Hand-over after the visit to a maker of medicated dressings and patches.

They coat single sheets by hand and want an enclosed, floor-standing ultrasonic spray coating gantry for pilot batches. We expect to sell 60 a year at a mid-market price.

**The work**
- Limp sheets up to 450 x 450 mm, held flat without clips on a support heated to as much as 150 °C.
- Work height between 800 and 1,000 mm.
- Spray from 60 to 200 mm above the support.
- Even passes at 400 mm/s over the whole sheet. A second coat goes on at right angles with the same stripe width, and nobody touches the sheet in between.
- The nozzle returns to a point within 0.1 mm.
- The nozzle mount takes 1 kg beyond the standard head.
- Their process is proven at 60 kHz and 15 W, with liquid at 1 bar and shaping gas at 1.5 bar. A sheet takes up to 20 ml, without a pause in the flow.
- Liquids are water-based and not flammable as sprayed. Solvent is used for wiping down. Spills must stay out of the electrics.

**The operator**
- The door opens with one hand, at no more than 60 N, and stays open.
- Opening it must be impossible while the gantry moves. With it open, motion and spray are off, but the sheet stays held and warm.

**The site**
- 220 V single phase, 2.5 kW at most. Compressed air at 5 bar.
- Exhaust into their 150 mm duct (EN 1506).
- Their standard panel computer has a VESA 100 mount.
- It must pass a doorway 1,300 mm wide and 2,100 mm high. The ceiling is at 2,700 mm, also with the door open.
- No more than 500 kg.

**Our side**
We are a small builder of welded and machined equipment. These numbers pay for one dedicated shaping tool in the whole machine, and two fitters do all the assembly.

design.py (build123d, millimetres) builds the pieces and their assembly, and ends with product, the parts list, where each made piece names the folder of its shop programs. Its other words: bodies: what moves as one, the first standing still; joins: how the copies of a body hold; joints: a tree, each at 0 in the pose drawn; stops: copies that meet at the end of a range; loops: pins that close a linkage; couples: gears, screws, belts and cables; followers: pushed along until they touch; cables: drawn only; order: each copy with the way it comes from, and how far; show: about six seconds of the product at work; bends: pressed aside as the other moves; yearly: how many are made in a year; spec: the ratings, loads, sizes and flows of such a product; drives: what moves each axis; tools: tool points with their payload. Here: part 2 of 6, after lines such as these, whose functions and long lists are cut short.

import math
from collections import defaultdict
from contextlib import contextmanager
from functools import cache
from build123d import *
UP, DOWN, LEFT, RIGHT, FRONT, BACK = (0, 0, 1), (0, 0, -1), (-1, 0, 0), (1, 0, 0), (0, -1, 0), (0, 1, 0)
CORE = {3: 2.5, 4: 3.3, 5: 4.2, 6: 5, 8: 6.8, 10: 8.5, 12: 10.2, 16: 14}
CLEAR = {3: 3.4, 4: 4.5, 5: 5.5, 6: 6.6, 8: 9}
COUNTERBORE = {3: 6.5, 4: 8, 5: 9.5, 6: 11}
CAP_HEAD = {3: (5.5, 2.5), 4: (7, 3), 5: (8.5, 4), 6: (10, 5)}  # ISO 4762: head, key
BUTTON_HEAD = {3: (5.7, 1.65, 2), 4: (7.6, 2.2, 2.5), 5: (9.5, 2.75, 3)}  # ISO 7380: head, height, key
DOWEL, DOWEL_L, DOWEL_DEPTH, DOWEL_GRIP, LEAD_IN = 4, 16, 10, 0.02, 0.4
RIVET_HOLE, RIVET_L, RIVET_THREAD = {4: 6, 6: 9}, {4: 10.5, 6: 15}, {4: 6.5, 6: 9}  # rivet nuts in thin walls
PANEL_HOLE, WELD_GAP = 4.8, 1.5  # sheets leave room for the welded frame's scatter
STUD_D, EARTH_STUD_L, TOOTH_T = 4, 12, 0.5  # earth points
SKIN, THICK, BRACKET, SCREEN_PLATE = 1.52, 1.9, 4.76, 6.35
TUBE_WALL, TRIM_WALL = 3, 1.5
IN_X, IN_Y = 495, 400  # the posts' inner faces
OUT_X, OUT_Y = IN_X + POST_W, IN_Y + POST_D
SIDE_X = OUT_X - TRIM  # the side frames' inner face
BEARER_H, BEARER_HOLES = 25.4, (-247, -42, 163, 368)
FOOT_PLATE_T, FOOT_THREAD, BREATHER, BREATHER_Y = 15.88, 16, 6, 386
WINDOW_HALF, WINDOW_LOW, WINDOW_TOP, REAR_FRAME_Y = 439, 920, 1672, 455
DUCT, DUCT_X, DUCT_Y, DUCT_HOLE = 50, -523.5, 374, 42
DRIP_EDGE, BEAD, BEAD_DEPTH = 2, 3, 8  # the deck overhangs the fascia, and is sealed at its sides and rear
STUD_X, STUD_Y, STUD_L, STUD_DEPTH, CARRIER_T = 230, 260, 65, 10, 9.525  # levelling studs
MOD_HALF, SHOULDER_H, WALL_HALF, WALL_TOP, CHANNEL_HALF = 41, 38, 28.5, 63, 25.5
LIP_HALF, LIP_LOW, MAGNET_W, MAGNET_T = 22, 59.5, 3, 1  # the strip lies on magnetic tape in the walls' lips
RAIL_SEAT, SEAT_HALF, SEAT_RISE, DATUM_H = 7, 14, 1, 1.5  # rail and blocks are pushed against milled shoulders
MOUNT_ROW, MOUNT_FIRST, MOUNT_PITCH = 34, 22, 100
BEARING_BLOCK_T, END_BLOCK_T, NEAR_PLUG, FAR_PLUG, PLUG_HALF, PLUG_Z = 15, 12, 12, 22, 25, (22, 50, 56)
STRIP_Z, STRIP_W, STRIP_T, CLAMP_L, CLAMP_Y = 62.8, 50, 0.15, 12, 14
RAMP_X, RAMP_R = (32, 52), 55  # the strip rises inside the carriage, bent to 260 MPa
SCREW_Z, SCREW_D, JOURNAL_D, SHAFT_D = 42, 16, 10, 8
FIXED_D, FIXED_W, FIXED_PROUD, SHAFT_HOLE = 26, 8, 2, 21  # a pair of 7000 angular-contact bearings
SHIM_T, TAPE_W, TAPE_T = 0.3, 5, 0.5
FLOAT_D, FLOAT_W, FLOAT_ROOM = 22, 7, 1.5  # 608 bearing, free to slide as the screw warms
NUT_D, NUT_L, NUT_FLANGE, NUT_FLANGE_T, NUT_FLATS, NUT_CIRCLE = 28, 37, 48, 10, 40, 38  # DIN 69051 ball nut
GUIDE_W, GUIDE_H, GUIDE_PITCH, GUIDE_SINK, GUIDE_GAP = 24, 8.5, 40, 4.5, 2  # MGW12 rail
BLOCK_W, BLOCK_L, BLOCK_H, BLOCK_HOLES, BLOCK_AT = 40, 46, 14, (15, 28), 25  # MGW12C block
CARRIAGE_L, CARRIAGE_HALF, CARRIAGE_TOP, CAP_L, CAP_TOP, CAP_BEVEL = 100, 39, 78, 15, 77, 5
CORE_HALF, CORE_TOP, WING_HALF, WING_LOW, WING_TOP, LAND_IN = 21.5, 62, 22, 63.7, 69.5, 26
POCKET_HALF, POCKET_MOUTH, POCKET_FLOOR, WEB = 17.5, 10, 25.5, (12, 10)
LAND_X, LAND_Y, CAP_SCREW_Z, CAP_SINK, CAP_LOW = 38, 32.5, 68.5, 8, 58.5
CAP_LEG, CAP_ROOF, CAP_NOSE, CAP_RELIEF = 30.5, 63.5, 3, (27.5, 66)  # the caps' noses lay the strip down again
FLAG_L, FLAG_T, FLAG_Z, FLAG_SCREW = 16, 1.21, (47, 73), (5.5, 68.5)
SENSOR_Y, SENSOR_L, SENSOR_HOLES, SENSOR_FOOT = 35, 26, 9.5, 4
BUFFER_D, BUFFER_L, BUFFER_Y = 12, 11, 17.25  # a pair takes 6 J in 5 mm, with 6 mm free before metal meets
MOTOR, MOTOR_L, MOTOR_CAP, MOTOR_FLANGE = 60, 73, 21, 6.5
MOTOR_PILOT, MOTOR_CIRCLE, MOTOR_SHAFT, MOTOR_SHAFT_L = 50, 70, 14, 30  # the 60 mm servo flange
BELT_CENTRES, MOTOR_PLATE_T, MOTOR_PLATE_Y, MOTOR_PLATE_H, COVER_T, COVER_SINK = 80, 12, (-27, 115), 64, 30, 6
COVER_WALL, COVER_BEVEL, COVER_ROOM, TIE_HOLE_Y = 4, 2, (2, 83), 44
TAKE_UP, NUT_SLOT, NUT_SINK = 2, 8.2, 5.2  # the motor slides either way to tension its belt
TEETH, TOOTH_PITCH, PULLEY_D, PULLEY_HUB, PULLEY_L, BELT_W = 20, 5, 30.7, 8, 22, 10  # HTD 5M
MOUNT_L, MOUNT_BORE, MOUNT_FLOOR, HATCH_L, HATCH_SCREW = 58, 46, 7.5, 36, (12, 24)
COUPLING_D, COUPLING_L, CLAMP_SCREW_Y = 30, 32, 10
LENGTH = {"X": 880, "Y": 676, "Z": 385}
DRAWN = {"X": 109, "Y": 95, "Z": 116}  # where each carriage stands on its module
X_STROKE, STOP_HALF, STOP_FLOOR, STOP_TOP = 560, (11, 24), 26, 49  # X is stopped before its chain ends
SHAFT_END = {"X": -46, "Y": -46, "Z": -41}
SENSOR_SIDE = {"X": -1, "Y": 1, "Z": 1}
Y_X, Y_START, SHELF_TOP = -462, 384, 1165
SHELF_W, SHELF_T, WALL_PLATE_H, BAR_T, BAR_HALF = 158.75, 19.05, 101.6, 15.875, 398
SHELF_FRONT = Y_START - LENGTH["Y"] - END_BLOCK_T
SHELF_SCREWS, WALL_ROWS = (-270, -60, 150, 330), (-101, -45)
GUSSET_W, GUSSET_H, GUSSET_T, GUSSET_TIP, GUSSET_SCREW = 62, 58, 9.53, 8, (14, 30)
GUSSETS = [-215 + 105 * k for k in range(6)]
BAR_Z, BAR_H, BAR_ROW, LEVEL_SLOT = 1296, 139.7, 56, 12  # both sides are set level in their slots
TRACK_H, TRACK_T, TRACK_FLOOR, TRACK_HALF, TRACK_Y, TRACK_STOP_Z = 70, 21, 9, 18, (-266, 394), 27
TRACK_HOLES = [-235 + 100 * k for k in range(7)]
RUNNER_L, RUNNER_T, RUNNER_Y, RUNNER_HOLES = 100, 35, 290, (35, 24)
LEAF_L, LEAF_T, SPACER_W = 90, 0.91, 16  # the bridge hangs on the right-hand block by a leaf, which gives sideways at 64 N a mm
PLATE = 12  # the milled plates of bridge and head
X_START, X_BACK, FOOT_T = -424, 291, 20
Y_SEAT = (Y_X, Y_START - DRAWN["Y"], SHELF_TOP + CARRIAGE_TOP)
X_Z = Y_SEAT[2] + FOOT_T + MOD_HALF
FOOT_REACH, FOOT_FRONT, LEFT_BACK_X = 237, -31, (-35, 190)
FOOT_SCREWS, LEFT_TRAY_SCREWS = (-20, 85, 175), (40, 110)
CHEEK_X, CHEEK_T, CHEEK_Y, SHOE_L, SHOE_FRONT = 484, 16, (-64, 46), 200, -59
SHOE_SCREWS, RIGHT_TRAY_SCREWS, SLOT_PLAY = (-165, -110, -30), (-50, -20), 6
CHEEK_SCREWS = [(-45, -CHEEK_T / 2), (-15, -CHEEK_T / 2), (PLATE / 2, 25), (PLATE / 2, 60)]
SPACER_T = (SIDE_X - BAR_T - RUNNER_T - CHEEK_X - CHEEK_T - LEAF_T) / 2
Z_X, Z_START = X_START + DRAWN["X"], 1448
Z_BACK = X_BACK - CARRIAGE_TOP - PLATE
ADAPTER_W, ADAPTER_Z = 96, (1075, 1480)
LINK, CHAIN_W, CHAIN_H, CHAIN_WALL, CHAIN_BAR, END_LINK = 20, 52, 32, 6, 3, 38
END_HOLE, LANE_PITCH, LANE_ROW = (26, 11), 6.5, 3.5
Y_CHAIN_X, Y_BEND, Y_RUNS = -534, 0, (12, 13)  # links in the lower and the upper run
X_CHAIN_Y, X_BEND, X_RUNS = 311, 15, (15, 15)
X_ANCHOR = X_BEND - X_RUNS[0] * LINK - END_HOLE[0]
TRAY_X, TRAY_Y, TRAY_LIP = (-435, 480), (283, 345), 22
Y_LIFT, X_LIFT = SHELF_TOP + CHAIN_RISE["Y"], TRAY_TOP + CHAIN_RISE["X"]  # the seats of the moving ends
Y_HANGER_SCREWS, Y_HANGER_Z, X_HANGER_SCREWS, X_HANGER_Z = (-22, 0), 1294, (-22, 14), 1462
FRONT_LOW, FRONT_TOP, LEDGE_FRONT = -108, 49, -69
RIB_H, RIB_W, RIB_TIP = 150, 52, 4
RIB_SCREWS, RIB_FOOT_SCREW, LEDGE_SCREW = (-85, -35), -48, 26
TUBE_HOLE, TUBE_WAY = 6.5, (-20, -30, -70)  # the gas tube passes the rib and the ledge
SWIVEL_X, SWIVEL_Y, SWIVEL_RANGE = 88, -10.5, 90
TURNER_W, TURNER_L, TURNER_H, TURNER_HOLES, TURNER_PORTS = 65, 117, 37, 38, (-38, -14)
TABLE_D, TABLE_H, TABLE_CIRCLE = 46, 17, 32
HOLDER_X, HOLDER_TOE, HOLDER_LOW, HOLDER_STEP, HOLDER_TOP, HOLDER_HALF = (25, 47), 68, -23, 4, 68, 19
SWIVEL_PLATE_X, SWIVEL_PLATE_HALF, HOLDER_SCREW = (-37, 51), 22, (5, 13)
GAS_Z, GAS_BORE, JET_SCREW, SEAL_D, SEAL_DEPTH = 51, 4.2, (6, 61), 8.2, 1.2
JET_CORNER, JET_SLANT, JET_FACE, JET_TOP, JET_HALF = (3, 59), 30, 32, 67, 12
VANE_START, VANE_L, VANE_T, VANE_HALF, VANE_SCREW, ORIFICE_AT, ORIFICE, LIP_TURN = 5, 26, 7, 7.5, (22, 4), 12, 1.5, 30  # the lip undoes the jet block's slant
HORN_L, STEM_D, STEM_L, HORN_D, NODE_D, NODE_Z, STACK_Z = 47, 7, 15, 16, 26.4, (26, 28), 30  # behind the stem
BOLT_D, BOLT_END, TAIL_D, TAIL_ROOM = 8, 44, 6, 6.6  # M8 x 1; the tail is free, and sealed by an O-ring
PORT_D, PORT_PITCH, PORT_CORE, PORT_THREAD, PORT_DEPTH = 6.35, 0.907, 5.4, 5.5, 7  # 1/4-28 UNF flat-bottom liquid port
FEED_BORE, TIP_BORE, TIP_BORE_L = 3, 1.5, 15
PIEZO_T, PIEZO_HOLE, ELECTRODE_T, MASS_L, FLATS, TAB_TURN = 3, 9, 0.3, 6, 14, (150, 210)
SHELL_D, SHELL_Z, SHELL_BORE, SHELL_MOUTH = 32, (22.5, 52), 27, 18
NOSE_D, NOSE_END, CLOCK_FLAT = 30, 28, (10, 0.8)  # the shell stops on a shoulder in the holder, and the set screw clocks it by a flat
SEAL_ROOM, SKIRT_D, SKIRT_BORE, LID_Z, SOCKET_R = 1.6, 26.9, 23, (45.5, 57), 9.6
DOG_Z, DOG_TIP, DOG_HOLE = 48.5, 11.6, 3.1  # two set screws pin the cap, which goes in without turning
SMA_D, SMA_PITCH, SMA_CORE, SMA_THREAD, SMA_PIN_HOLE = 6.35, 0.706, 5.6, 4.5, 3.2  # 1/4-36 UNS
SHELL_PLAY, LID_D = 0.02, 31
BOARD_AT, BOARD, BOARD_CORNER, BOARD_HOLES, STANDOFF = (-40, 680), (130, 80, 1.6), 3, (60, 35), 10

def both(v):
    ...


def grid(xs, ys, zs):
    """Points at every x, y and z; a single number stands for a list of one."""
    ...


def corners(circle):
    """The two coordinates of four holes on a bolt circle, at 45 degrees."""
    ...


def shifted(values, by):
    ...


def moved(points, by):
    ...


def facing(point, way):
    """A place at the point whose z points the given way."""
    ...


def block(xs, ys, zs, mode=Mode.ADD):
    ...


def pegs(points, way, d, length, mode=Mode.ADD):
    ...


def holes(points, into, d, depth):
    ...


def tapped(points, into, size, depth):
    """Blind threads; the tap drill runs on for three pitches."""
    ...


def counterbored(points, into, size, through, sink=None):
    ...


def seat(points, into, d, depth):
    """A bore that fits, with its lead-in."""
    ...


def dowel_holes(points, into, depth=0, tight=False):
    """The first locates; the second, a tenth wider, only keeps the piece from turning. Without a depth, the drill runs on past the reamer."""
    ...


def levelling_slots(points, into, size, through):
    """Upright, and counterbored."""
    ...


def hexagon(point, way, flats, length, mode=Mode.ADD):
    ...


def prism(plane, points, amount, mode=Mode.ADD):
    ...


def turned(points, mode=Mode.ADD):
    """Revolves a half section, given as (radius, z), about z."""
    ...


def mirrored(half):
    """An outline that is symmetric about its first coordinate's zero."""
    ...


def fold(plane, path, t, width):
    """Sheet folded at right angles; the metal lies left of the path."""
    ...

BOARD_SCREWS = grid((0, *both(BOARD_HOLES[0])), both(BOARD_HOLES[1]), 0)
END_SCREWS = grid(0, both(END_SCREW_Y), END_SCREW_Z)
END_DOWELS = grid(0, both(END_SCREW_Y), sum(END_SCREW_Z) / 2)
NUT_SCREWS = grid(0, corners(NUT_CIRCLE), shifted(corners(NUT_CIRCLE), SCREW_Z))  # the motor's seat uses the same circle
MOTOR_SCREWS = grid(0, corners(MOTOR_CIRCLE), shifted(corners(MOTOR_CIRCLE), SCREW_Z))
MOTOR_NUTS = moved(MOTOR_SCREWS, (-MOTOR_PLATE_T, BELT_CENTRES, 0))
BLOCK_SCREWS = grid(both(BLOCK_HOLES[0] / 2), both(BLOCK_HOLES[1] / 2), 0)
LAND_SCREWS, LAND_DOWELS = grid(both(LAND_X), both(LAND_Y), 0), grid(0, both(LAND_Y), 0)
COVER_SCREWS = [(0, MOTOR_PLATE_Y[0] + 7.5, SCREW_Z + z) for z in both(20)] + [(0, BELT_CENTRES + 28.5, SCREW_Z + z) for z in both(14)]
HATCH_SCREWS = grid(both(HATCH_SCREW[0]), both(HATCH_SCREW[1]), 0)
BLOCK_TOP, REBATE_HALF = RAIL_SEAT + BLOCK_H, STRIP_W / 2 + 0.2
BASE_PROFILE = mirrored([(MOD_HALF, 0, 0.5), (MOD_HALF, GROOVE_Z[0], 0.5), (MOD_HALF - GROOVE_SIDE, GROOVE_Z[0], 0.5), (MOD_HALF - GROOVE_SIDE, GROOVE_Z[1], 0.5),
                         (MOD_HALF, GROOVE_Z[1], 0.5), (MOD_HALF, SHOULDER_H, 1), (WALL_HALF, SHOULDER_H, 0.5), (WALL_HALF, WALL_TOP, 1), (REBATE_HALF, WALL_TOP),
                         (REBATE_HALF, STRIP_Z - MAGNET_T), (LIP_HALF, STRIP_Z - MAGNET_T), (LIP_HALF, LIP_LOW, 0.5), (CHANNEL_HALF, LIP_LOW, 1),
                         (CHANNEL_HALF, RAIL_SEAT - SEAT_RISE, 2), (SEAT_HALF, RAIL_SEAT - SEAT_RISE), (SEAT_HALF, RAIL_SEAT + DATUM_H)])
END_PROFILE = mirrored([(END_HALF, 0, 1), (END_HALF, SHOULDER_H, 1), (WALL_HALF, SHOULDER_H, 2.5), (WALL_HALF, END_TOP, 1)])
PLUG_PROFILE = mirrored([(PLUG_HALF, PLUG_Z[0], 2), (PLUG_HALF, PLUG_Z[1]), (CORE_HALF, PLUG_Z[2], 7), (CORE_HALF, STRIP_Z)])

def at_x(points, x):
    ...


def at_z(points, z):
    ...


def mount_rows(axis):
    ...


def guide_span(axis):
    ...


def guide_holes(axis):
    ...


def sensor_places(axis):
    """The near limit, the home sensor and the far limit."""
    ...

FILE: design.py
def stroke(axis):
    """From buffer to buffer."""
    near, far = NEAR_PLUG + BUFFER_L + NUT_FLANGE_T + CARRIAGE_L / 2, LENGTH[axis] - FAR_PLUG - BUFFER_L - CARRIAGE_L / 2
    return [near - DRAWN[axis], X_STROKE if axis == "X" else far - DRAWN[axis]]


def clamp_screws(axis):
    return grid((CLAMP_L / 2, LENGTH[axis] - CLAMP_L / 2), both(CLAMP_Y), STRIP_Z)


def module_base(axis):
    length, rows = LENGTH[axis], mount_rows(axis)
    with BuildPart() as base:
        prism(Plane.YZ, BASE_PROFILE, length)
        block((0, length), (-SEAT_HALF, GUIDE_W / 2), (RAIL_SEAT, RAIL_SEAT + DATUM_H), Mode.SUBTRACT)
        holes(grid(guide_holes(axis), 0, 0), UP, 4, RAIL_SEAT)
        holes(grid(rows, both(MOUNT_ROW), 0), UP, CORE[6] if axis == "X" else CLEAR[5], SHOULDER_H)
        if axis == "X":  # the bridge is screwed from behind
            holes(grid(rows[:2] + rows[-2:], both(MOUNT_ROW), 0), UP, 6, 12)
        tapped(grid([x + dx for x in sensor_places(axis) for dx in both(SENSOR_HOLES)], SENSOR_SIDE[axis] * SENSOR_Y, SHOULDER_H), DOWN, 3, 6)
        for x, into in ((0, RIGHT), (length, LEFT)):
            tapped(at_x(END_SCREWS, x), into, 5, 12)
            dowel_holes(at_x(END_DOWELS[::-1], x), into, DOWEL_DEPTH)
    return base.part


@cache
def make_x_module_base():
    return module_base("X")


@cache
def make_y_module_base():
    return module_base("Y")


@cache
def make_z_module_base():
    return module_base("Z")


@cache
def make_strip_clamp():
    with BuildPart() as clamp:
        with BuildSketch():
            RectangleRounded(CLAMP_L - 1, STRIP_W - 2, 1.5)
        extrude(amount=SKIN)
        holes(grid(0, both(CLAMP_Y), 0), UP, CLEAR[3], SKIN)
    return clamp.part


@cache
def make_carriage():
    with BuildPart() as carriage:  # its core runs under the strip; two wings lift the strip, and reach out under its edges
        end = CARRIAGE_L / 2
        prism(Plane.YZ.offset(-end), mirrored([(CORE_HALF, BLOCK_TOP), (CORE_HALF, WING_LOW), (CARRIAGE_HALF, WING_LOW), (CARRIAGE_HALF, CARRIAGE_TOP),
                                               (LAND_IN, CARRIAGE_TOP), (LAND_IN, WING_TOP)]), CARRIAGE_L)
        block(both(end), (BLOCK_W / 2, CORE_HALF), (BLOCK_TOP - DATUM_H, BLOCK_TOP))
        for side in both(1):
            prism(Plane.XY.offset(CORE_TOP), [(side * WING_HALF, -LAND_IN, 7), (side * end, -LAND_IN), (side * end, LAND_IN), (side * WING_HALF, LAND_IN, 7)], WING_TOP, Mode.SUBTRACT)
        near, far = WEB[0] - end, end - WEB[1]
        prism(Plane.XY.offset(POCKET_FLOOR), [(near, -POCKET_HALF, 7), (far, -POCKET_HALF, 7), (far, POCKET_HALF, 7), (near, POCKET_HALF, 7)], WING_TOP, Mode.SUBTRACT)
        block((far, end), both(POCKET_MOUTH), (POCKET_FLOOR, CORE_TOP), Mode.SUBTRACT)
        seat([(-end, 0, SCREW_Z)], RIGHT, NUT_D, WEB[0] + 2)
        holes(at_x(NUT_SCREWS, -end), RIGHT, 5, WEB[0] + 6)
        holes([(x + dx, y, BLOCK_TOP) for x, y, _ in BLOCK_SCREWS for dx in both(BLOCK_AT)], UP, CLEAR[3], POCKET_FLOOR - BLOCK_TOP)
        holes(at_z(LAND_SCREWS, CARRIAGE_TOP), DOWN, 5, CARRIAGE_TOP - WING_LOW)
        dowel_holes(at_z(LAND_DOWELS, CARRIAGE_TOP), DOWN, CARRIAGE_TOP - WING_LOW, tight=True)
        for side in both(1):
            tapped(grid(side * end, both(LAND_Y), CAP_SCREW_Z), (-side, 0, 0), 3, 6)
            tapped(grid(both(FLAG_SCREW[0]), side * CARRIAGE_HALF, FLAG_SCREW[1]), (0, -side, 0), 3, 7.5)
    return carriage.part


@cache
def make_carriage_cap():
    with BuildPart() as cap:
        prism(Plane.YZ, mirrored([(CAP_LEG, CAP_ROOF, 2.2), (CAP_LEG, CAP_LOW), (CARRIAGE_HALF, CAP_LOW), (CARRIAGE_HALF, CAP_TOP)]), CAP_L)
        prism(Plane.YZ, mirrored([(CAP_RELIEF[0], CAP_LOW), (*CAP_RELIEF, 2.2)]), CAP_L - CAP_NOSE, Mode.SUBTRACT)
        chamfer(cap.edges().filter_by(Axis.Y).group_by(Axis.X)[-1].sort_by(Axis.Z)[-1], CAP_BEVEL)
        counterbored(grid(CAP_L, both(LAND_Y), CAP_SCREW_Z), LEFT, 3, CAP_L, CAP_SINK)
    return cap.part


@cache
def make_sensor_flag():
    with BuildPart() as flag:
        wide, step = FLAG_SCREW[0] + 5, WING_LOW + 1
        prism(Plane.XZ, mirrored([(FLAG_L / 2, FLAG_Z[0], 1), (FLAG_L / 2, step, 1), (wide, step, 1), (wide, FLAG_Z[1], 2)]), FLAG_T)
        holes(grid(both(FLAG_SCREW[0]), 0, FLAG_SCREW[1]), FRONT, CLEAR[3], FLAG_T)
    return flag.part


def end_piece(t, plug):
    """A plate that closes the module and is pinned in line with the rail; its plug carries the buffers and seats the strip."""
    prism(Plane.YZ.offset(-t), END_PROFILE, t)
    prism(Plane.YZ, PLUG_PROFILE, plug)
    counterbored(at_x(END_SCREWS, -t), RIGHT, 5, t)
    dowel_holes(END_DOWELS, LEFT, tight=True)
    tapped(grid(CLAMP_L / 2, both(CLAMP_Y), STRIP_Z), DOWN, 3, 7.5)
    tapped(grid(plug, both(BUFFER_Y), SCREW_Z), LEFT, 3, 6)


@cache
def make_bearing_block():
    with BuildPart() as housing:
        end_piece(BEARING_BLOCK_T, NEAR_PLUG)
        holes([(NEAR_PLUG, 0, SCREW_Z)], LEFT, SHAFT_HOLE, NEAR_PLUG + BEARING_BLOCK_T)
        seat([(-BEARING_BLOCK_T, 0, SCREW_Z)], RIGHT, FIXED_D, 2 * FIXED_W - FIXED_PROUD)
        tapped(at_x(NUT_SCREWS, -BEARING_BLOCK_T), RIGHT, 4, 10)
    return housing.part


@cache
def make_end_block():
    with BuildPart() as housing:
        end_piece(END_BLOCK_T, FAR_PLUG)
        seat([(FAR_PLUG, 0, SCREW_Z)], LEFT, FLOAT_D, FLOAT_W + 1 + FLOAT_ROOM)
        holes([(FAR_PLUG, 0, SCREW_Z)], LEFT, FLOAT_D - 4, FLOAT_W + 4 + FLOAT_ROOM)
    return housing.part


STOP_START = DRAWN["X"] + X_STROKE + CARRIAGE_L / 2 + BUFFER_L
STOP_HOLES = [x for x in guide_holes("X") if x > STOP_START][:2]


@cache
def make_stroke_stop():
    with BuildPart() as stop:  # it stands on the X rail, under two of the rail's screws
        (inner, outer), low = STOP_HALF, RAIL_SEAT + GUIDE_H
        prism(Plane.YZ, mirrored([(outer, low), (outer, STOP_TOP), (inner, STOP_TOP), (inner, STOP_FLOOR)]), STOP_HOLES[-1] + 8 - STOP_START)
        holes(grid(shifted(STOP_HOLES, -STOP_START), 0, low), UP, CLEAR[4], STOP_FLOOR - low)
        tapped(grid(0, both(BUFFER_Y), SCREW_Z), RIGHT, 3, 6)
    return stop.part


def slots(points, length, width, depth):
    """Across the module, cut along x from the points."""
    with BuildSketch(Plane.YZ.offset(points[0][0])) as sketch:
        with Locations(*[p[1:] for p in points]):
            SlotCenterToCenter(length, width)
    extrude(sketch.sketch, amount=depth, mode=Mode.SUBTRACT)


def belt_outline(radius):
    (near, far), (low, top) = MOTOR_PLATE_Y, shifted(both(MOTOR_PLATE_H / 2), SCREW_Z)
    return [(near, low, radius), (far, low, radius), (far, top, radius), (near, top, radius)]


@cache
def make_motor_plate():
    with BuildPart() as plate:
        prism(Plane.YZ.offset(-MOTOR_PLATE_T), belt_outline(4), MOTOR_PLATE_T)
        holes([(0, 0, SCREW_Z)], LEFT, SHAFT_HOLE, MOTOR_PLATE_T)
        seat([(0, 0, SCREW_Z)], LEFT, FIXED_D, FIXED_PROUD + SHIM_T)  # centres on the bearings, and clamps them through the shim
        slots([(-MOTOR_PLATE_T, BELT_CENTRES, SCREW_Z)], 2 * TAKE_UP, MOTOR_PILOT + 0.2, MOTOR_PLATE_T)
        counterbored(at_x(NUT_SCREWS, -MOTOR_PLATE_T), RIGHT, 4, MOTOR_PLATE_T)
        slots(MOTOR_NUTS, 2 * TAKE_UP, CLEAR[5], MOTOR_PLATE_T)
        slots(MOTOR_NUTS, 2 * TAKE_UP + 3, NUT_SLOT, NUT_SINK)
        tapped(at_x(COVER_SCREWS, -MOTOR_PLATE_T), RIGHT, 3, 7)
        tapped([(-MOTOR_PLATE_T / 2, TIE_HOLE_Y, SCREW_Z + MOTOR_PLATE_H / 2)], DOWN, 4, 8)  # for a cable tie's foot
    return plate.part


@cache
def make_belt_cover():
    with BuildPart() as cover:
        prism(Plane.YZ.offset(-COVER_T), belt_outline(4), COVER_T)
        chamfer(cover.faces().sort_by(Axis.X)[0].edges(), COVER_BEVEL)
        with BuildSketch(Plane.YZ):
            with Locations((sum(COVER_ROOM) / 2, SCREW_Z)):
                SlotCenterToCenter(COVER_ROOM[1] - COVER_ROOM[0], PULLEY_D + 14)
        extrude(amount=COVER_WALL - COVER_T, mode=Mode.SUBTRACT)
        counterbored(at_x(COVER_SCREWS, -COVER_T), RIGHT, 3, COVER_T, COVER_SINK)
    return cover.part


@cache
def make_motor_mount():
    with BuildPart() as mount:
        half, top = MOTOR / 2, SCREW_Z + MOTOR / 2
        prism(Plane.YZ.offset(-MOUNT_L), mirrored([(half, SCREW_Z - half, 1), (half, top, 1)]), MOUNT_L)
        holes([(-MOUNT_L, 0, SCREW_Z)], RIGHT, MOUNT_BORE, MOUNT_L - MOUNT_FLOOR)
        seat([(-MOUNT_L, 0, SCREW_Z)], RIGHT, MOTOR_PILOT, 4)
        holes([(0, 0, SCREW_Z)], LEFT, SHAFT_HOLE, MOUNT_FLOOR)
        seat([(0, 0, SCREW_Z)], LEFT, FIXED_D, FIXED_PROUD + SHIM_T)
        holes(NUT_SCREWS, LEFT, CLEAR[4], MOUNT_FLOOR)
        tapped(at_x(MOTOR_SCREWS, -MOUNT_L), RIGHT, 5, 10.5)
        with BuildSketch(Plane.XY.offset(top)):  # the coupling is clamped through this window
            with Locations((-MOUNT_L / 2, 0)):
                RectangleRounded(HATCH_L - 4, COUPLING_D, 5.5)
        extrude(amount=-COUPLING_D / 2, mode=Mode.SUBTRACT)
        tapped(moved(HATCH_SCREWS, (-MOUNT_L / 2, 0, top)), DOWN, 3, 7.5)
    return mount.part


@cache
def make_coupling_hatch():
    with BuildPart() as hatch:
        with BuildSketch():
            RectangleRounded(HATCH_L, MOTOR - 1, 1.5)
        extrude(amount=SKIN)
        holes(HATCH_SCREWS, UP, CLEAR[3], SKIN)
    return hatch.part


# ---------------------------------------------------------------- Y shelf and right-hand guide

SHELF_AT = (-SIDE_X, 0, SHELF_TOP)
SHELF_TOP_SCREWS = grid(BAR_T / 2, SHELF_SCREWS, 0)
GUSSET_TOP_SCREWS = grid(BAR_T + GUSSET_SCREW[0], GUSSETS, 0)
GUSSET_BACK_SCREWS = grid(0, GUSSETS, -SHELF_T - GUSSET_SCREW[1])
WALL_SCREWS = grid(BAR_T, BEARER_HOLES, WALL_ROWS)
BAR_SCREWS = grid(-BAR_T, BEARER_HOLES, both(BAR_ROW))


@cache
def make_y_shelf():
    with BuildPart() as shelf:
        block((0, SHELF_W), (SHELF_FRONT, BAR_HALF), (-SHELF_T, 0))
        counterbored(SHELF_TOP_SCREWS, DOWN, 6, SHELF_T)
        counterbored(GUSSET_TOP_SCREWS, DOWN, 5, SHELF_T, SHELF_T - 11)
        holes(grid(shifted(both(MOUNT_ROW), Y_X + SIDE_X), [Y_START - a for a in mount_rows("Y")], 0), DOWN, 5, SHELF_T)
        tapped(grid(shifted(both(END_HOLE[1]), Y_CHAIN_X + SIDE_X), Y_BEND + Y_RUNS[0] * LINK + END_HOLE[0], 0), DOWN, 4, 8)
        left, right = shifted(both(DUCT_HOLE / 2), DUCT_X + SIDE_X)  # the cables come up through this notch
        prism(Plane.XY.offset(-SHELF_T), [(left, DUCT_Y - DUCT_HOLE / 2, 7), (right, DUCT_Y - DUCT_HOLE / 2, 7), (right, BAR_HALF), (left, BAR_HALF)], SHELF_T, Mode.SUBTRACT)
    return shelf.part


@cache
def make_wall_plate():
    with BuildPart() as plate:
        block((0, BAR_T), both(BAR_HALF), (-SHELF_T - WALL_PLATE_H, -SHELF_T))
        levelling_slots(WALL_SCREWS, LEFT, 6, BAR_T)
        counterbored(GUSSET_BACK_SCREWS, RIGHT, 5, BAR_T)
        tapped(at_z(SHELF_TOP_SCREWS, -SHELF_T), DOWN, 6, 14)
    return plate.part


@cache
def make_gusset():
    with BuildPart() as gusset:
        prism(Plane.XZ.offset(-GUSSET_T / 2), [(0, 0), (0, -GUSSET_H), (GUSSET_TIP, -GUSSET_H), (GUSSET_W, -GUSSET_TIP / 2), (GUSSET_W, 0)], GUSSET_T)
        tapped([(GUSSET_SCREW[0], 0, 0)], DOWN, 5, 11)
        tapped([(0, 0, -GUSSET_SCREW[1])], RIGHT, 5, 11)
    return gusset.part


@cache
def make_backing_bar():
    with BuildPart() as bar:
        block((-BAR_T, 0), both(BAR_HALF), both(BAR_H / 2))
        levelling_slots(BAR_SCREWS, RIGHT, 6, BAR_T)
        holes(grid(0, TRACK_HOLES, 0), LEFT, 5, BAR_T)
    return bar.part


@cache
def make_guide_stop():
    with BuildPart() as stop:
        prism(Plane.XZ, [(-TRACK_T - 3, -TRACK_H / 2, 2), (0, -TRACK_H / 2), (0, TRACK_H / 2), (-TRACK_T - 3, TRACK_H / 2, 2)], PLATE)
        counterbored(grid(-TRACK_T / 2, -PLATE, both(TRACK_STOP_Z)), BACK, 4, PLATE)
    return stop.part


# ---------------------------------------------------------------- Bridge: the left pieces from the Y carriage's face, the right ones from the cheek's inner corner

LEFT_BACK_Y = X_BACK - Y_SEAT[1]
CHEEK_AT = (CHEEK_X, X_BACK, X_Z - MOD_HALF)
FOOT_LAND = [(y, x, 0) for x, y, _ in LAND_SCREWS]
FOOT_DOWELS = [(y, x, 0) for x, y, _ in LAND_DOWELS]
LEFT_BRIDGE_SCREWS = grid(shifted(mount_rows("X")[:2], X_START - Y_X), LEFT_BACK_Y + PLATE, shifted(both(MOUNT_ROW), FOOT_T + MOD_HALF))
RIGHT_BRIDGE_SCREWS = grid(shifted(mount_rows("X")[-2:], X_START - CHEEK_X), PLATE, shifted(both(MOUNT_ROW), MOD_HALF))
RUNNER_SCREWS = grid(0, both(RUNNER_HOLES[0]), both(RUNNER_HOLES[1]))
LEAF_SCREWS = {side: grid(0, side * RUNNER_HOLES[0], both(RUNNER_HOLES[1])) for side in both(1)}  # at the front into the block, at the rear into the cheek
Z_ROWS = [a for a in mount_rows("Z") if abs(a - DRAWN["Z"]) > CARRIAGE_L / 2 + CAP_L + 5]  # those that the carriage leaves free
RUNNER_ON_CHEEK = (0, RUNNER_Y - X_BACK, BAR_Z - CHEEK_AT[2])
TRAY_SCREWS = grid(shifted(LEFT_TRAY_SCREWS, Y_X) + shifted(RIGHT_TRAY_SCREWS, CHEEK_X), PLATE / 2, 0)
ADAPTER_LAND = [(x, 0, y) for x, y, _ in LAND_SCREWS]
ADAPTER_DOWELS = [(x, 0, y) for x, y, _ in LAND_DOWELS]


@cache
def make_bridge_foot():
    with BuildPart() as foot:
        half, end, rear = CARRIAGE_HALF, CARRIAGE_L / 2, LEFT_BACK_Y + PLATE + 1
        prism(Plane.XY, [(-half, -end, 2), (half, -end, 2), (half, FOOT_FRONT, 7), (FOOT_REACH, FOOT_FRONT, 2), (FOOT_REACH, rear, 2), (half, rear, 7), (half, end, 2), (-half, end, 2)], FOOT_T)
        counterbored(at_z(FOOT_LAND, FOOT_T), DOWN, 5, FOOT_T, FOOT_T - 10.5)
        dowel_holes(FOOT_DOWELS, UP, FOOT_T)
        counterbored(grid(FOOT_SCREWS, LEFT_BACK_Y + PLATE / 2, 0), UP, 5, FOOT_T, FOOT_T - 10.5)
    return foot.part


@cache
def make_left_back_plate():
    with BuildPart() as plate:
        top, mid = FOOT_T + 2 * MOD_HALF, LEFT_BACK_Y + PLATE / 2
        block(LEFT_BACK_X, (LEFT_BACK_Y, LEFT_BACK_Y + PLATE), (FOOT_T, top))
        holes(LEFT_BRIDGE_SCREWS, FRONT, CLEAR[6], PLATE)
        holes(grid(Y_HANGER_SCREWS, LEFT_BACK_Y, Y_HANGER_Z - Y_SEAT[2]), BACK, 4, PLATE)
        tapped(grid(FOOT_SCREWS, mid, FOOT_T), UP, 5, 11)
        tapped(grid(LEFT_TRAY_SCREWS, mid, top), DOWN, 4, 9)
        holes([(X_ANCHOR - Y_X, mid + 2, top)], DOWN, CLEAR[6], 8)  # clears a screw of the chain's end
    return plate.part


@cache
def make_bridge_shoe():
    with BuildPart() as shoe:
        block((-SHOE_L, 0), (SHOE_FRONT, PLATE + 1), (-CHEEK_T, 0))
        counterbored(grid(SHOE_SCREWS, PLATE / 2, -CHEEK_T), UP, 5, CHEEK_T)
        tapped([(0, y, z) for y, z in CHEEK_SCREWS[:2]], LEFT, 5, 11)
    return shoe.part


@cache
def make_right_back_plate():
    with BuildPart() as plate:
        block((-SHOE_L, 0), (0, PLATE), (0, 2 * MOD_HALF))
        with BuildSketch(Plane.XZ):  # slots, by which the span is set with the leaf unbent
            with Locations(*[(x, z) for x, _, z in RIGHT_BRIDGE_SCREWS]):
                SlotCenterToCenter(SLOT_PLAY, CLEAR[6])
        extrude(amount=-PLATE, mode=Mode.SUBTRACT)
        tapped(grid(SHOE_SCREWS, PLATE / 2, 0), UP, 5, 11)
        tapped([(0, y, z) for y, z in CHEEK_SCREWS[2:]], LEFT, 5, 11)
        tapped(grid(RIGHT_TRAY_SCREWS, PLATE / 2, 2 * MOD_HALF), DOWN, 4, 9)
    return plate.part


@cache
def make_bridge_cheek():
    with BuildPart() as cheek:
        block((0, CHEEK_T), CHEEK_Y, (-CHEEK_T, 2 * MOD_HALF))
        counterbored([(CHEEK_T, y, z) for y, z in CHEEK_SCREWS], LEFT, 5, CHEEK_T)
        holes(moved(LEAF_SCREWS[1], RUNNER_ON_CHEEK), RIGHT, 5, CHEEK_T)
        holes(moved(LEAF_SCREWS[-1], RUNNER_ON_CHEEK), RIGHT, COUNTERBORE[6], CHEEK_T)  # the leaf's front screws pass
    return cheek.part


@cache
def make_runner_spacer():
    with BuildPart() as spacer:
        block((0, SPACER_T), both(SPACER_W / 2), both(TRACK_H / 2))
        holes(grid(0, 0, both(RUNNER_HOLES[1])), RIGHT, CLEAR[5], SPACER_T)
    return spacer.part


@cache
def make_runner_leaf():
    with BuildPart() as leaf:  # carries the bridge on edge; walls that are 1.5 out of parallel bend it to 270 MPa
        with BuildSketch(Plane.YZ):
            RectangleRounded(LEAF_L, TRACK_H, 2)
        extrude(amount=LEAF_T)
        holes(RUNNER_SCREWS, RIGHT, CLEAR[5], LEAF_T)
    return leaf.part


@cache
def make_z_adapter():
    with BuildPart() as adapter:
        low, top = shifted(ADAPTER_Z, -X_Z)
        prism(Plane.XZ.offset(-PLATE), mirrored([(ADAPTER_W / 2, low, 3), (ADAPTER_W / 2, top, 3)]), PLATE)
        counterbored(ADAPTER_LAND, BACK, 5, PLATE)
        dowel_holes(moved(ADAPTER_DOWELS, (0, PLATE, 0)), FRONT, PLATE)
        holes(grid(both(MOUNT_ROW), 0, [Z_START - X_Z - a for a in Z_ROWS]), BACK, 5, PLATE)
        holes(grid(X_HANGER_SCREWS, 0, X_HANGER_Z - X_Z), BACK, 4, PLATE)
    return adapter.part


@cache
def make_chain_tray():
    with BuildPart() as tray:
        front, rear = shifted(TRAY_Y, -X_BACK)
        fold(Plane.YZ.offset(TRAY_X[0]), [(front, 0), (rear, 0), (rear, -TRAY_LIP)], BRACKET, TRAY_X[1] - TRAY_X[0])
        holes(TRAY_SCREWS, UP, CLEAR[4], BRACKET)
        holes(grid(X_ANCHOR, shifted(both(END_HOLE[1]), X_CHAIN_Y - X_BACK), 0), UP, 4, BRACKET)
    return tray.part


@cache
def make_y_chain_hanger():
    with BuildPart() as hanger:
        left, right = shifted(both(CHAIN_W / 2 + 1), Y_CHAIN_X - Y_X)
        pin, top = Y_BEND + Y_RUNS[1] * LINK - X_BACK - PLATE, Y_LIFT - Y_HANGER_Z - BRACKET
        fold(Plane.YZ.offset(left), [(pin + 12, top), (0, top), (0, -12)], BRACKET, right - left)
        block((right, Y_HANGER_SCREWS[1] + 10), (0, BRACKET), (-12, 8))
        holes(grid(Y_HANGER_SCREWS, 0, 0), BACK, CLEAR[4], BRACKET)
        holes(grid(shifted(both(END_HOLE[1]), Y_CHAIN_X - Y_X), pin + END_HOLE[0], top), UP, 4, BRACKET)
    return hanger.part


@cache
def make_x_chain_hanger():
    with BuildPart() as hanger:
        pin, top, chain = X_BEND - X_RUNS[1] * LINK - Z_X, X_LIFT - X_HANGER_Z, X_CHAIN_Y - Z_BACK - PLATE
        left = X_HANGER_SCREWS[0] - 10
        fold(Plane.YZ.offset(left), [(chain + CHAIN_W / 2 + 2, top), (0, top), (0, -12)], BRACKET, pin - 8 - left)
        holes(grid(X_HANGER_SCREWS, 0, 0), BACK, CLEAR[4], BRACKET)
        holes(grid(pin - END_HOLE[0], shifted(both(END_HOLE[1]), chain), top), DOWN, 4, BRACKET)
    return hanger.part


# ---------------------------------------------------------------- Head

FRONT_LAND = [(y, -PLATE, x) for x, y, _ in LAND_SCREWS]
FRONT_DOWELS = [(y, 0, x) for x, y, _ in LAND_DOWELS]
LEDGE_SCREWS = grid(both(LEDGE_SCREW), -PLATE / 2, FRONT_LOW - PLATE)
TURNER_SCREWS = grid(SWIVEL_X, shifted(both(TURNER_HOLES), SWIVEL_Y), FRONT_LOW - PLATE)
TABLE_SCREWS = grid(corners(TABLE_CIRCLE), corners(TABLE_CIRCLE), 0)
TABLE_DOWELS = grid(both(TABLE_CIRCLE / 2), 0, 0)
HOLDER_MID = sum(HOLDER_X) / 2
HOLDER_SCREWS, HOLDER_DOWELS = ([(HOLDER_MID + s * HOLDER_SCREW[0], hand * s * HOLDER_SCREW[1], HOLDER_TOP + PLATE) for s in both(1)] for hand in (1, -1))
JET_SCREWS = grid(0, both(JET_SCREW[0]), JET_SCREW[1])
SLANT = Vector(math.sin(math.radians(JET_SLANT)), 0, -math.cos(math.radians(JET_SLANT)))  # down the jet block's face
VANE_PLANE = Plane(Vector(JET_CORNER[0], 0, JET_CORNER[1]) + SLANT * VANE_START, x_dir=SLANT, z_dir=(SLANT.Z, 0, -SLANT.X))
VANE_SCREWS = grid(VANE_SCREW[0], both(VANE_SCREW[1]), 0)
MASS_Z = STACK_Z + 2 * (PIEZO_T + ELECTRODE_T)
HORN_FRONT = [(2, 0), (STEM_D / 2, 1.5), (STEM_D / 2, STEM_L), (HORN_D / 2, STEM_L + 2), (HORN_D / 2, NODE_Z[0]), (NODE_D / 2, NODE_Z[0])]
HORN_REAR = [(NODE_D / 2, NODE_Z[1]), (HORN_D / 2, NODE_Z[1]), (HORN_D / 2, STACK_Z), (BOLT_D / 2, STACK_Z), (BOLT_D / 2, BOLT_END - 1), (TAIL_D / 2, BOLT_END), (TAIL_D / 2, HORN_L)]
SHELL_FLOOR, SKIRT_END, FLATS_END = NODE_Z[0] - SEAL_ROOM, NODE_Z[1] + SEAL_ROOM, NODE_Z[0] - 0.5
SHELL_R, NOSE_R = SHELL_D / 2 - SHELL_PLAY, NOSE_D / 2 - 0.1
SHELL_NOSE = [(NOSE_R - 0.5, SHELL_Z[0]), (NOSE_R, SHELL_Z[0] + 0.5), (NOSE_R, NOSE_END), (SHELL_R - 0.3, NOSE_END), (SHELL_R, NOSE_END + 0.3)]
CAP_OUTSIDE = [(SKIRT_D / 2 - 0.3, SKIRT_END), (SKIRT_D / 2, SKIRT_END + 0.3), (SKIRT_D / 2, SHELL_Z[1]), (LID_D / 2, SHELL_Z[1])]
TAIL_FLOOR, PORT_FLOOR = HORN_L + SEAL_DEPTH, LID_Z[1] - PORT_DEPTH


@cache
def make_front_plate():
    with BuildPart() as plate:
        prism(Plane.XZ, mirrored([(CARRIAGE_HALF, FRONT_LOW), (CARRIAGE_HALF, FRONT_TOP - 3), (CARRIAGE_HALF - 3, FRONT_TOP)]), PLATE)
        counterbored(FRONT_LAND, BACK, 5, PLATE)
        dowel_holes(FRONT_DOWELS, FRONT, PLATE)
        counterbored(grid(0, 0, RIB_SCREWS), FRONT, 4, PLATE)
        tapped(at_z(LEDGE_SCREWS, FRONT_LOW), UP, 5, 11)
    return plate.part


@cache
def make_head_rib():
    with BuildPart() as rib:
        toe, top = -PLATE - RIB_W, FRONT_LOW + RIB_H
        prism(Plane.YZ.offset(-PLATE / 2), [(-PLATE, FRONT_LOW), (-PLATE, top), (-PLATE - RIB_TIP, top), (toe, FRONT_LOW + 12 * RIB_TIP), (toe, FRONT_LOW)], PLATE)
        tapped(grid(0, -PLATE, RIB_SCREWS), FRONT, 4, 10)
        tapped([(0, RIB_FOOT_SCREW, FRONT_LOW)], UP, 4, 10)
        holes([(PLATE / 2, *TUBE_WAY[1:])], LEFT, TUBE_HOLE, PLATE)
    return rib.part


@cache
def make_head_ledge():
    with BuildPart() as ledge:
        (left, right), rear, low = shifted(both(TURNER_W / 2), SWIVEL_X), SWIVEL_Y + TURNER_L / 2, FRONT_LOW - PLATE
        prism(Plane.XY.offset(low), [(-CARRIAGE_HALF, LEDGE_FRONT, 2), (right, LEDGE_FRONT, 2), (right, rear, 2), (left, rear, 2), (left, 1, 7), (-CARRIAGE_HALF, 1, 2)], PLATE)
        holes([(SWIVEL_X, SWIVEL_Y, low)], UP, TABLE_D + 2, PLATE)
        holes([(*TUBE_WAY[:2], low)], UP, TUBE_HOLE, PLATE)
        counterbored(LEDGE_SCREWS, UP, 5, PLATE)
        counterbored([(0, RIB_FOOT_SCREW, low)], UP, 4, PLATE)
        counterbored(TURNER_SCREWS, UP, 6, PLATE)
    return ledge.part


@cache
def make_swivel_plate():
    with BuildPart() as plate:
        with BuildSketch(Plane.XY.offset(HOLDER_TOP)):
            with Locations((sum(SWIVEL_PLATE_X) / 2, 0)):
                RectangleRounded(SWIVEL_PLATE_X[1] - SWIVEL_PLATE_X[0], 2 * SWIVEL_PLATE_HALF, 3)
        extrude(amount=PLATE)
        counterbored(at_z(TABLE_SCREWS, HOLDER_TOP), UP, 5, PLATE)
        counterbored(HOLDER_SCREWS, DOWN, 4, PLATE)
        dowel_holes(at_z(TABLE_DOWELS, HOLDER_TOP + PLATE), DOWN, PLATE, tight=True)
        dowel_holes(at_z(HOLDER_DOWELS, HOLDER_TOP), UP, PLATE, tight=True)
    return plate.part

@cache
def make_nozzle_holder():
    with BuildPart() as holder:
        left, right = HOLDER_X
        prism(Plane.XZ.offset(-HOLDER_HALF), [(left, HOLDER_LOW), (HOLDER_TOE, HOLDER_LOW), (HOLDER_TOE, HOLDER_STEP), (right, HOLDER_STEP), (right, HOLDER_TOP), (left, HOLDER_TOP)], 2 * HOLDER_HALF)
        seat([(HOLDER_TOE, 0, 0)], LEFT, SHELL_D, HOLDER_TOE - NOSE_END)
        holes([(left, 0, 0)], RIGHT, NOSE_D, NOSE_END - left)
        holes([(HOLDER_MID, 0, HOLDER_LOW)], UP, 4, -HOLDER_LOW)  # set screw
        tapped(at_z(HOLDER_SCREWS, HOLDER_TOP), DOWN, 4, 10)
        dowel_holes(at_z(HOLDER_DOWELS, HOLDER_TOP), DOWN, DOWEL_DEPTH)
        counterbored(at_x(JET_SCREWS, right), LEFT, 3, right - left)
        holes([(right, 0, GAS_Z)], LEFT, GAS_BORE, right - left)
        holes([(right, 0, GAS_Z)], LEFT, 5, 7)  # M5 gas port
        holes([(left, 0, GAS_Z)], RIGHT, SEAL_D, SEAL_DEPTH)
    return holder.part


@cache
def make_jet_block():
    with BuildPart() as jet:
        (x, z), back = JET_CORNER, HOLDER_X[0]
        toe = Vector(x, 0, z) + SLANT * JET_FACE
        prism(Plane.XZ.offset(-JET_HALF), [(back, JET_TOP), (x + JET_TOP - z, JET_TOP), (x, z), (toe.X, toe.Z), (back, toe.Z)], 2 * JET_HALF)
        tapped(at_x(JET_SCREWS, back), LEFT, 3, 7.5)
        holes([(back, 0, GAS_Z)], LEFT, GAS_BORE, 10)
        inward = -VANE_PLANE.z_dir
        holes([VANE_PLANE.from_local_coords((ORIFICE_AT, 0, 0))], inward, 2.5, 12.5)
        tapped([VANE_PLANE.from_local_coords(p) for p in VANE_SCREWS], inward, 3, 6)
    return jet.part


@cache
def make_air_deflector():
    with BuildPart() as vane:  # the jet strikes the long leg and leaves its lip straight down as a flat fan, 2 mm ahead of the horn's tip
        lip = 17 + 3.5 * math.tan(math.radians(LIP_TURN))
        prism(Plane.XZ.offset(-VANE_HALF), [(0, 0), (VANE_L, 0), (VANE_L, VANE_T), (6, VANE_T, 2.2), (14.5, 17, 2.2), (18, lip), (18, 21), (8, 21)], 2 * VANE_HALF)
        holes(VANE_SCREWS, UP, CLEAR[3], VANE_T)
        holes([(ORIFICE_AT, 0, 0)], UP, ORIFICE, VANE_T)
        holes([(ORIFICE_AT, 0, 0)], UP, SEAL_D, SEAL_DEPTH)
    return vane.part


def spanner_flats(low, top):
    for side in both(1):
        block(both(HORN_D), (side * FLATS / 2, side * HORN_D), (low, top), Mode.SUBTRACT)


@cache
def make_horn():
    with BuildPart() as horn:
        turned([(0, 0), *HORN_FRONT, *HORN_REAR, (0, HORN_L)])
        holes([(0, 0, 0)], UP, TIP_BORE, HORN_L)
        turned([(0, TIP_BORE_L), (FEED_BORE / 2, TIP_BORE_L + FEED_BORE / 2 * math.tan(math.radians(20))), (FEED_BORE / 2, HORN_L), (0, HORN_L)], Mode.SUBTRACT)
        spanner_flats(STEM_L, FLATS_END)
    return horn.part


@cache
def make_electrode():
    with BuildPart() as electrode:
        with BuildSketch():
            Circle(HORN_D / 2)
            Rectangle(HORN_D / 2 + 2, 3, align=(Align.MIN, Align.CENTER))
            Circle(PIEZO_HOLE / 2, mode=Mode.SUBTRACT)
        extrude(amount=ELECTRODE_T)
    return electrode.part


@cache
def make_back_mass():
    with BuildPart() as mass:  # preloads the piezo rings
        turned([(BOLT_D / 2, 0), (HORN_D / 2, 0), (HORN_D / 2, MASS_L), (BOLT_D / 2, MASS_L)])
        spanner_flats(MASS_L / 2, MASS_L)
    return mass.part


@cache
def make_nozzle_shell():
    with BuildPart() as shell:
        (front, rear), (length, depth) = SHELL_Z, CLOCK_FLAT
        turned([(SHELL_MOUTH / 2, front), *SHELL_NOSE, (SHELL_R, rear), (SHELL_BORE / 2, rear), (SHELL_BORE / 2, SHELL_FLOOR), (SHELL_MOUTH / 2, SHELL_FLOOR)])
        block((-SHELL_R, depth - SHELL_R), both(SHELL_R), shifted(both(length / 2), HOLDER_MID), Mode.SUBTRACT)
        holes([(0, -SHELL_R, DOG_Z)], BACK, 3, SHELL_D)
    return shell.part


@cache
def make_nozzle_cap():
    with BuildPart() as cap:  # its skirt presses the O-ring on the horn's node flange, and it carries both connections
        inside, top = LID_Z
        turned([(SKIRT_BORE / 2, SKIRT_END), *CAP_OUTSIDE, (LID_D / 2, top), (0, top), (0, inside), (SKIRT_BORE / 2, inside)])
        holes([(0, 0, inside)], UP, TAIL_ROOM, TAIL_FLOOR - inside)
        for x, steps in ((0, ((PORT_D, PORT_THREAD), (PORT_CORE, PORT_DEPTH), (TIP_BORE, top - inside))),
                         (SOCKET_R, ((SMA_D, SMA_THREAD + 0.5), (SMA_CORE, SMA_THREAD + 1.7), (SMA_PIN_HOLE, top - inside)))):
            for d, depth in steps:
                holes([(x, 0, top)], DOWN, d, depth)
        for side in both(1):
            holes([(0, side * DOG_TIP, DOG_Z)], (0, side, 0), DOG_HOLE, SKIRT_D / 2 - DOG_TIP)
    return cap.part


@cache
def make_interface_board():
    with BuildPart() as board:
        with BuildSketch():
            RectangleRounded(*BOARD[:2], BOARD_CORNER)
        extrude(amount=BOARD[2])
        holes(BOARD_SCREWS, UP, 3.2, BOARD[2])
    return board.part


# ---------------------------------------------------------------- Bought parts


@cache
def make_cap_screw(d, length):
    with BuildPart() as screw:
        head, key = CAP_HEAD[d]
        turned([(0, -length), (0.38 * d, -length), (d / 2, 0.12 * d - length), (d / 2, 0), (head / 2, 0), (head / 2, 0.9 * d), (0.45 * head, d), (0, d)])
        hexagon((0, 0, d), DOWN, key, 0.55 * d, Mode.SUBTRACT)
    return screw.part


@cache
def make_button_screw(d, length):
    with BuildPart() as screw:
        head, high, key = BUTTON_HEAD[d]
        turned([(0, -length), (0.38 * d, -length), (d / 2, 0.12 * d - length), (d / 2, 0), (head / 2, 0), (head / 2, 0.15 * high), (0.455 * head, 0.4 * high), (0.22 * head, high), (0, high)])
        hexagon((0, 0, high), DOWN, key, 0.65 * high, Mode.SUBTRACT)
    return screw.part


@cache
def make_set_screw(d, length):
    with BuildPart() as screw:
        turned([(0, -length), (0.38 * d, -length), (d / 2, 0.12 * d - length), (d / 2, 0), (0, 0)])
        hexagon((0, 0, 0), DOWN, d / 2, 0.39 * min(length, 5), Mode.SUBTRACT)
    return screw.part


@cache
def make_earth_stud():
    with BuildPart() as stud:  # its flush head is left off
        turned([(0, 0), (STUD_D / 2, 0), (STUD_D / 2, EARTH_STUD_L - 0.48), (0.38 * STUD_D, EARTH_STUD_L), (0, EARTH_STUD_L)])
    return stud.part


@cache
def make_nut(d, flats, high):
    with BuildPart() as nut:
        hexagon((0, 0, 0), UP, flats, high)
        holes([(0, 0, 0)], UP, d, high)
    return nut.part


@cache
def make_ring(bore, outside, high):
    with BuildPart() as ring:
        turned([(bore / 2, 0), (outside / 2, 0), (outside / 2, high), (bore / 2, high)])
    return ring.part


@cache
def make_lock_nut(d, flats, high, collar):
    with BuildPart() as nut:  # with a nylon insert
        hexagon((0, 0, 0), UP, flats, high)
        turned([(0, high), (0.47 * flats, high), (0.4 * flats, high + collar), (0, high + collar)])
        holes([(0, 0, 0)], UP, d, high + collar)
    return nut.part


@cache
def make_rivet_nut(d):
    with BuildPart() as nut:  # its flush head and the bulge behind the wall are left off
        r, end, step = RIVET_HOLE[d] / 2, -RIVET_L[d], RIVET_THREAD[d] - RIVET_L[d]
        turned([(d / 2, end), (r, end), (r, 0), (CLEAR[d] / 2, 0), (CLEAR[d] / 2, step), (d / 2, step)])
    return nut.part


@cache
def make_bush(d, grip, length, collar=1):
    with BuildPart() as bush:  # lines a hole that cables pass; its barb snaps under the first wall
        r, bore, under = d / 2 - 0.1, d / 2 - 1, -grip - 0.1
        turned([(bore, -length), (r, -length), (r, under - 3), (r + 0.5, under), (r, under), (r, 0), (r + 1.5, 0), (r + 1.5, collar), (bore, collar)])
    return bush.part


@cache
def make_blanking_plug():
    with BuildPart() as plug:  # its barb snaps under the sill
        r, under = DUCT_HOLE / 2 - 0.1, -THICK - 0.1
        turned([(r - 1, -6), (r - 0.3, -6), (r + 0.5, under), (r, under), (r, 0), (r + 1.5, 0), (r + 1.5, 1), (0, 1), (0, 0), (r - 1, 0)])
    return plug.part


@cache
def make_o_ring(bore, cord):
    with BuildPart() as ring:
        Torus((bore + cord) / 2, cord / 2)
    return ring.part


@cache
def make_dowel():
    with BuildPart() as pin:
        turned([(0, 0), (DOWEL / 2 - 0.4, 0), (DOWEL / 2, 0.4), (DOWEL / 2, DOWEL_L - 0.4), (DOWEL / 2 - 0.4, DOWEL_L), (0, DOWEL_L)])
    return pin.part


@cache
def make_levelling_stud():
    with BuildPart() as stud:
        pegs([(0, 0, 0)], DOWN, 8, STUD_L)
    return stud.part


@cache
def make_levelling_foot():
    with BuildPart() as foot:
        turned([(0, 0), (40, 0), (40, 8), (14, 22), (FOOT_THREAD / 2, 22), (FOOT_THREAD / 2, 100), (0, 100)])
        hexagon((0, 0, 22), UP, 22, 8)
    return foot.part


@cache
def make_lifting_eye():
    with BuildPart() as eye:  # DIN 580
        turned([(0, -27), (FOOT_THREAD / 2, -27), (FOOT_THREAD / 2, 0), (17.5, 0), (17.5, 6), (12, 11), (0, 11)])
        with Locations(facing((0, 0, 30.5), BACK)):
            Torus(24, 6)
    return eye.part


@cache
def make_deck_seal():
    with BuildPart() as bead:  # in the slots beside the deck, and along the rear frame's foot
        inside = IN_X - WELD_GAP - SKIN
        for side in both(1):
            slot = (side * (IN_X - WELD_GAP), side * IN_X)
            block(slot, both(OUT_Y - 1.5 * TUBE_WALL), (-THICK, 0))
            block(slot, both(IN_Y), (-BEAD_DEPTH, 0))
        prism(Plane.XY, [(-IN_X, IN_Y + 2), (-IN_X, IN_Y - 1), (BEAD - inside, IN_Y - 1), (BEAD - inside, REAR_FRAME_Y - BEAD), (inside - BEAD, REAR_FRAME_Y - BEAD), (inside - BEAD, IN_Y - 1),
                         (IN_X, IN_Y - 1), (IN_X, IN_Y + 2), (inside, IN_Y + 2), (inside, REAR_FRAME_Y, SKIN), (-inside, REAR_FRAME_Y, SKIN), (-inside, IN_Y + 2)], BEAD)
    return bead.part


def guide_section(play):
    half, top = GUIDE_W / 2 + play, GUIDE_H + play
    return mirrored([(half, 0), (half, 4.5 + play), (half - 1.2, 5.7), (half, 6.9 - play), (half, top)])


@cache
def make_rail(axis):
    with BuildPart() as rail:
        start, end = guide_span(axis)
        prism(Plane.YZ.offset(start), guide_section(0), end - start)
        counterbored(grid(guide_holes(axis), 0, GUIDE_H), DOWN, 4, GUIDE_H, GUIDE_SINK)
    return rail.part


@cache
def make_rail_block():
    with BuildPart() as runner:
        block(both(BLOCK_L / 2), both(BLOCK_W / 2), (3.4, BLOCK_H))
        prism(Plane.YZ.offset(-BLOCK_L / 2), guide_section(0.04), BLOCK_L, Mode.SUBTRACT)
        holes(at_z(BLOCK_SCREWS, BLOCK_H), DOWN, 3, 4.5)
    return runner.part


FIXED_FACE = -BEARING_BLOCK_T - FIXED_PROUD  # the outer face of the bearing pair
THREAD_END = FIXED_FACE - 9


@cache
def make_ball_screw(axis):
    with BuildPart() as screw:  # along z; its ball groove is left off
        shoulder, far = FIXED_FACE + 2 * FIXED_W, LENGTH[axis] - FAR_PLUG + 1
        turned([(0, SHAFT_END[axis]), (SHAFT_D / 2, SHAFT_END[axis]), (SHAFT_D / 2, THREAD_END), (JOURNAL_D / 2, THREAD_END), (JOURNAL_D / 2, shoulder), (7, shoulder), (7, 3),
                (SCREW_D / 2, 4), (SCREW_D / 2, far - 4), (5.5, far - 3), (5.5, far), (SHAFT_D / 2 + 0.004, far), (SHAFT_D / 2 + 0.004, far + FLOAT_W + 0.5), (0, far + FLOAT_W + 0.5)])
        block((SHAFT_D / 2 - 0.5, SHAFT_D), both(SHAFT_D), (SHAFT_END[axis], THREAD_END - 2), Mode.SUBTRACT)
    return screw.part


@cache
def make_ball_nut():
    with BuildPart() as nut:
        turned([(SCREW_D / 2 + 0.04, -NUT_FLANGE_T), (NUT_FLANGE / 2, -NUT_FLANGE_T), (NUT_FLANGE / 2, 0), (NUT_D / 2 - 0.01, 0), (NUT_D / 2 - 0.01, NUT_L - 0.5), (NUT_D / 2 - 0.5, NUT_L), (SCREW_D / 2 + 0.04, NUT_L)])
        for side in both(1):
            block((side * NUT_FLATS / 2, side * NUT_FLANGE), both(NUT_FLANGE), (-NUT_FLANGE_T, 0), Mode.SUBTRACT)
        holes(grid(corners(NUT_CIRCLE), corners(NUT_CIRCLE), 0) + grid(0, both(NUT_CIRCLE / 2), 0), DOWN, CLEAR[5], NUT_FLANGE_T)
    return nut.part


@cache
def make_inner_ring(bore, race, width):
    with BuildPart() as ring:
        turned([(bore / 2, 0), (race / 2, 0), (race / 2, width), (bore / 2, width)])
    return ring.part


@cache
def make_outer_ring(race, outside, width):
    with BuildPart() as ring:
        r, lip = race / 2 + 0.04, outside / 2 - 2
        turned([(r, 0.3), (lip, 0.3), (lip, 0), (outside / 2, 0), (outside / 2, width), (lip, width), (lip, width - 0.3), (r, width - 0.3)])
    return ring.part


@cache
def make_buffer():
    with BuildPart() as buffer:  # a hollow barrel, which rolls up as it is squeezed
        r = BUFFER_D / 2
        turned([(0, -5), (1.5, -5), (1.5, 0), (r - 1, 0), (r, BUFFER_L / 2, 12), (r - 1, BUFFER_L), (3, BUFFER_L), (3, 4), (0, 4)])
    return buffer.part


@cache
def make_cover_strip(axis):
    with BuildPart() as strip:  # lifted only inside the carriage; it is peeled back to grease nut and blocks
        (inner, outer), rise = RAMP_X, WING_TOP + TAPE_T - STRIP_Z
        hump = [(DRAWN[axis] + x, z) for x, z in mirrored([(inner, rise), (outer, 0)][::-1])[::-1]]
        with BuildSketch(Plane.XZ) as edge:
            with BuildLine():
                for lift in (0, STRIP_T):
                    FilletPolyline(*[(x, z + lift) for x, z in [(0, 0), *hump, (LENGTH[axis], 0)]], radius=RAMP_R)
                for x in (0, LENGTH[axis]):
                    Line((x, 0), (x, STRIP_T))
            make_face()
        extrude(edge.sketch, amount=STRIP_W / 2, both=True)
        holes(at_z(clamp_screws(axis), 0), UP, CLEAR[3], STRIP_T)
    return strip.part


@cache
def make_magnetic_tape(axis):
    with BuildPart() as tape:
        block((0, LENGTH[axis]), both(MAGNET_W / 2), (-MAGNET_T, 0))
    return tape.part


@cache
def make_slide_tape():
    with BuildPart() as tape:  # the cover strip slides on it
        block(both(WING_HALF), both(TAPE_W / 2), (0, TAPE_T))
    return tape.part


@cache
def make_fork_sensor():
    with BuildPart() as sensor:
        slot = CARRIAGE_HALF + FLAG_T / 2 - SENSOR_Y
        block(both(SENSOR_L / 2), (-4, slot + 6), (0, SENSOR_FOOT))
        block(both(3.5), shifted(both(6), slot), (0, 18))
        block(both(3.5), shifted(both(2.5), slot), (7, 18), Mode.SUBTRACT)
        holes(grid(both(SENSOR_HOLES), 0, 0), UP, CLEAR[3], SENSOR_FOOT)
    return sensor.part


def rotor_section(play):
    shaft, drum = MOTOR_SHAFT / 2 + play, 15 + 10 * play
    return [(0, -66 - play), (shaft, -66 - play), (shaft, -55 - play), (drum, -55 - play), (drum, -12 + play), (shaft, -12 + play), (shaft, MOTOR_SHAFT_L), (0, MOTOR_SHAFT_L)]


@cache
def make_motor():
    with BuildPart() as motor:
        half, notch = MOTOR / 2, MOTOR / 2 - 10.5
        prism(Plane.XY.offset(-MOTOR_L), mirrored([(half - 2, -half), (half, 2 - half), (half, half - 2), (half - 2, half)]), MOTOR_L)
        with BuildSketch(Plane.XY.offset(-MOTOR_FLANGE)):
            with GridLocations(2 * (notch + 10), 2 * (notch + 10), 2, 2):
                RectangleRounded(20, 20, 5)
        extrude(amount=-MOTOR_L, mode=Mode.SUBTRACT)
        pegs([(0, 0, 0)], UP, MOTOR_PILOT - 0.02, 3)
        holes(grid(corners(MOTOR_CIRCLE), corners(MOTOR_CIRCLE), 0), DOWN, CLEAR[5], MOTOR_FLANGE)
        turned(rotor_section(0.05), Mode.SUBTRACT)
    return motor.part
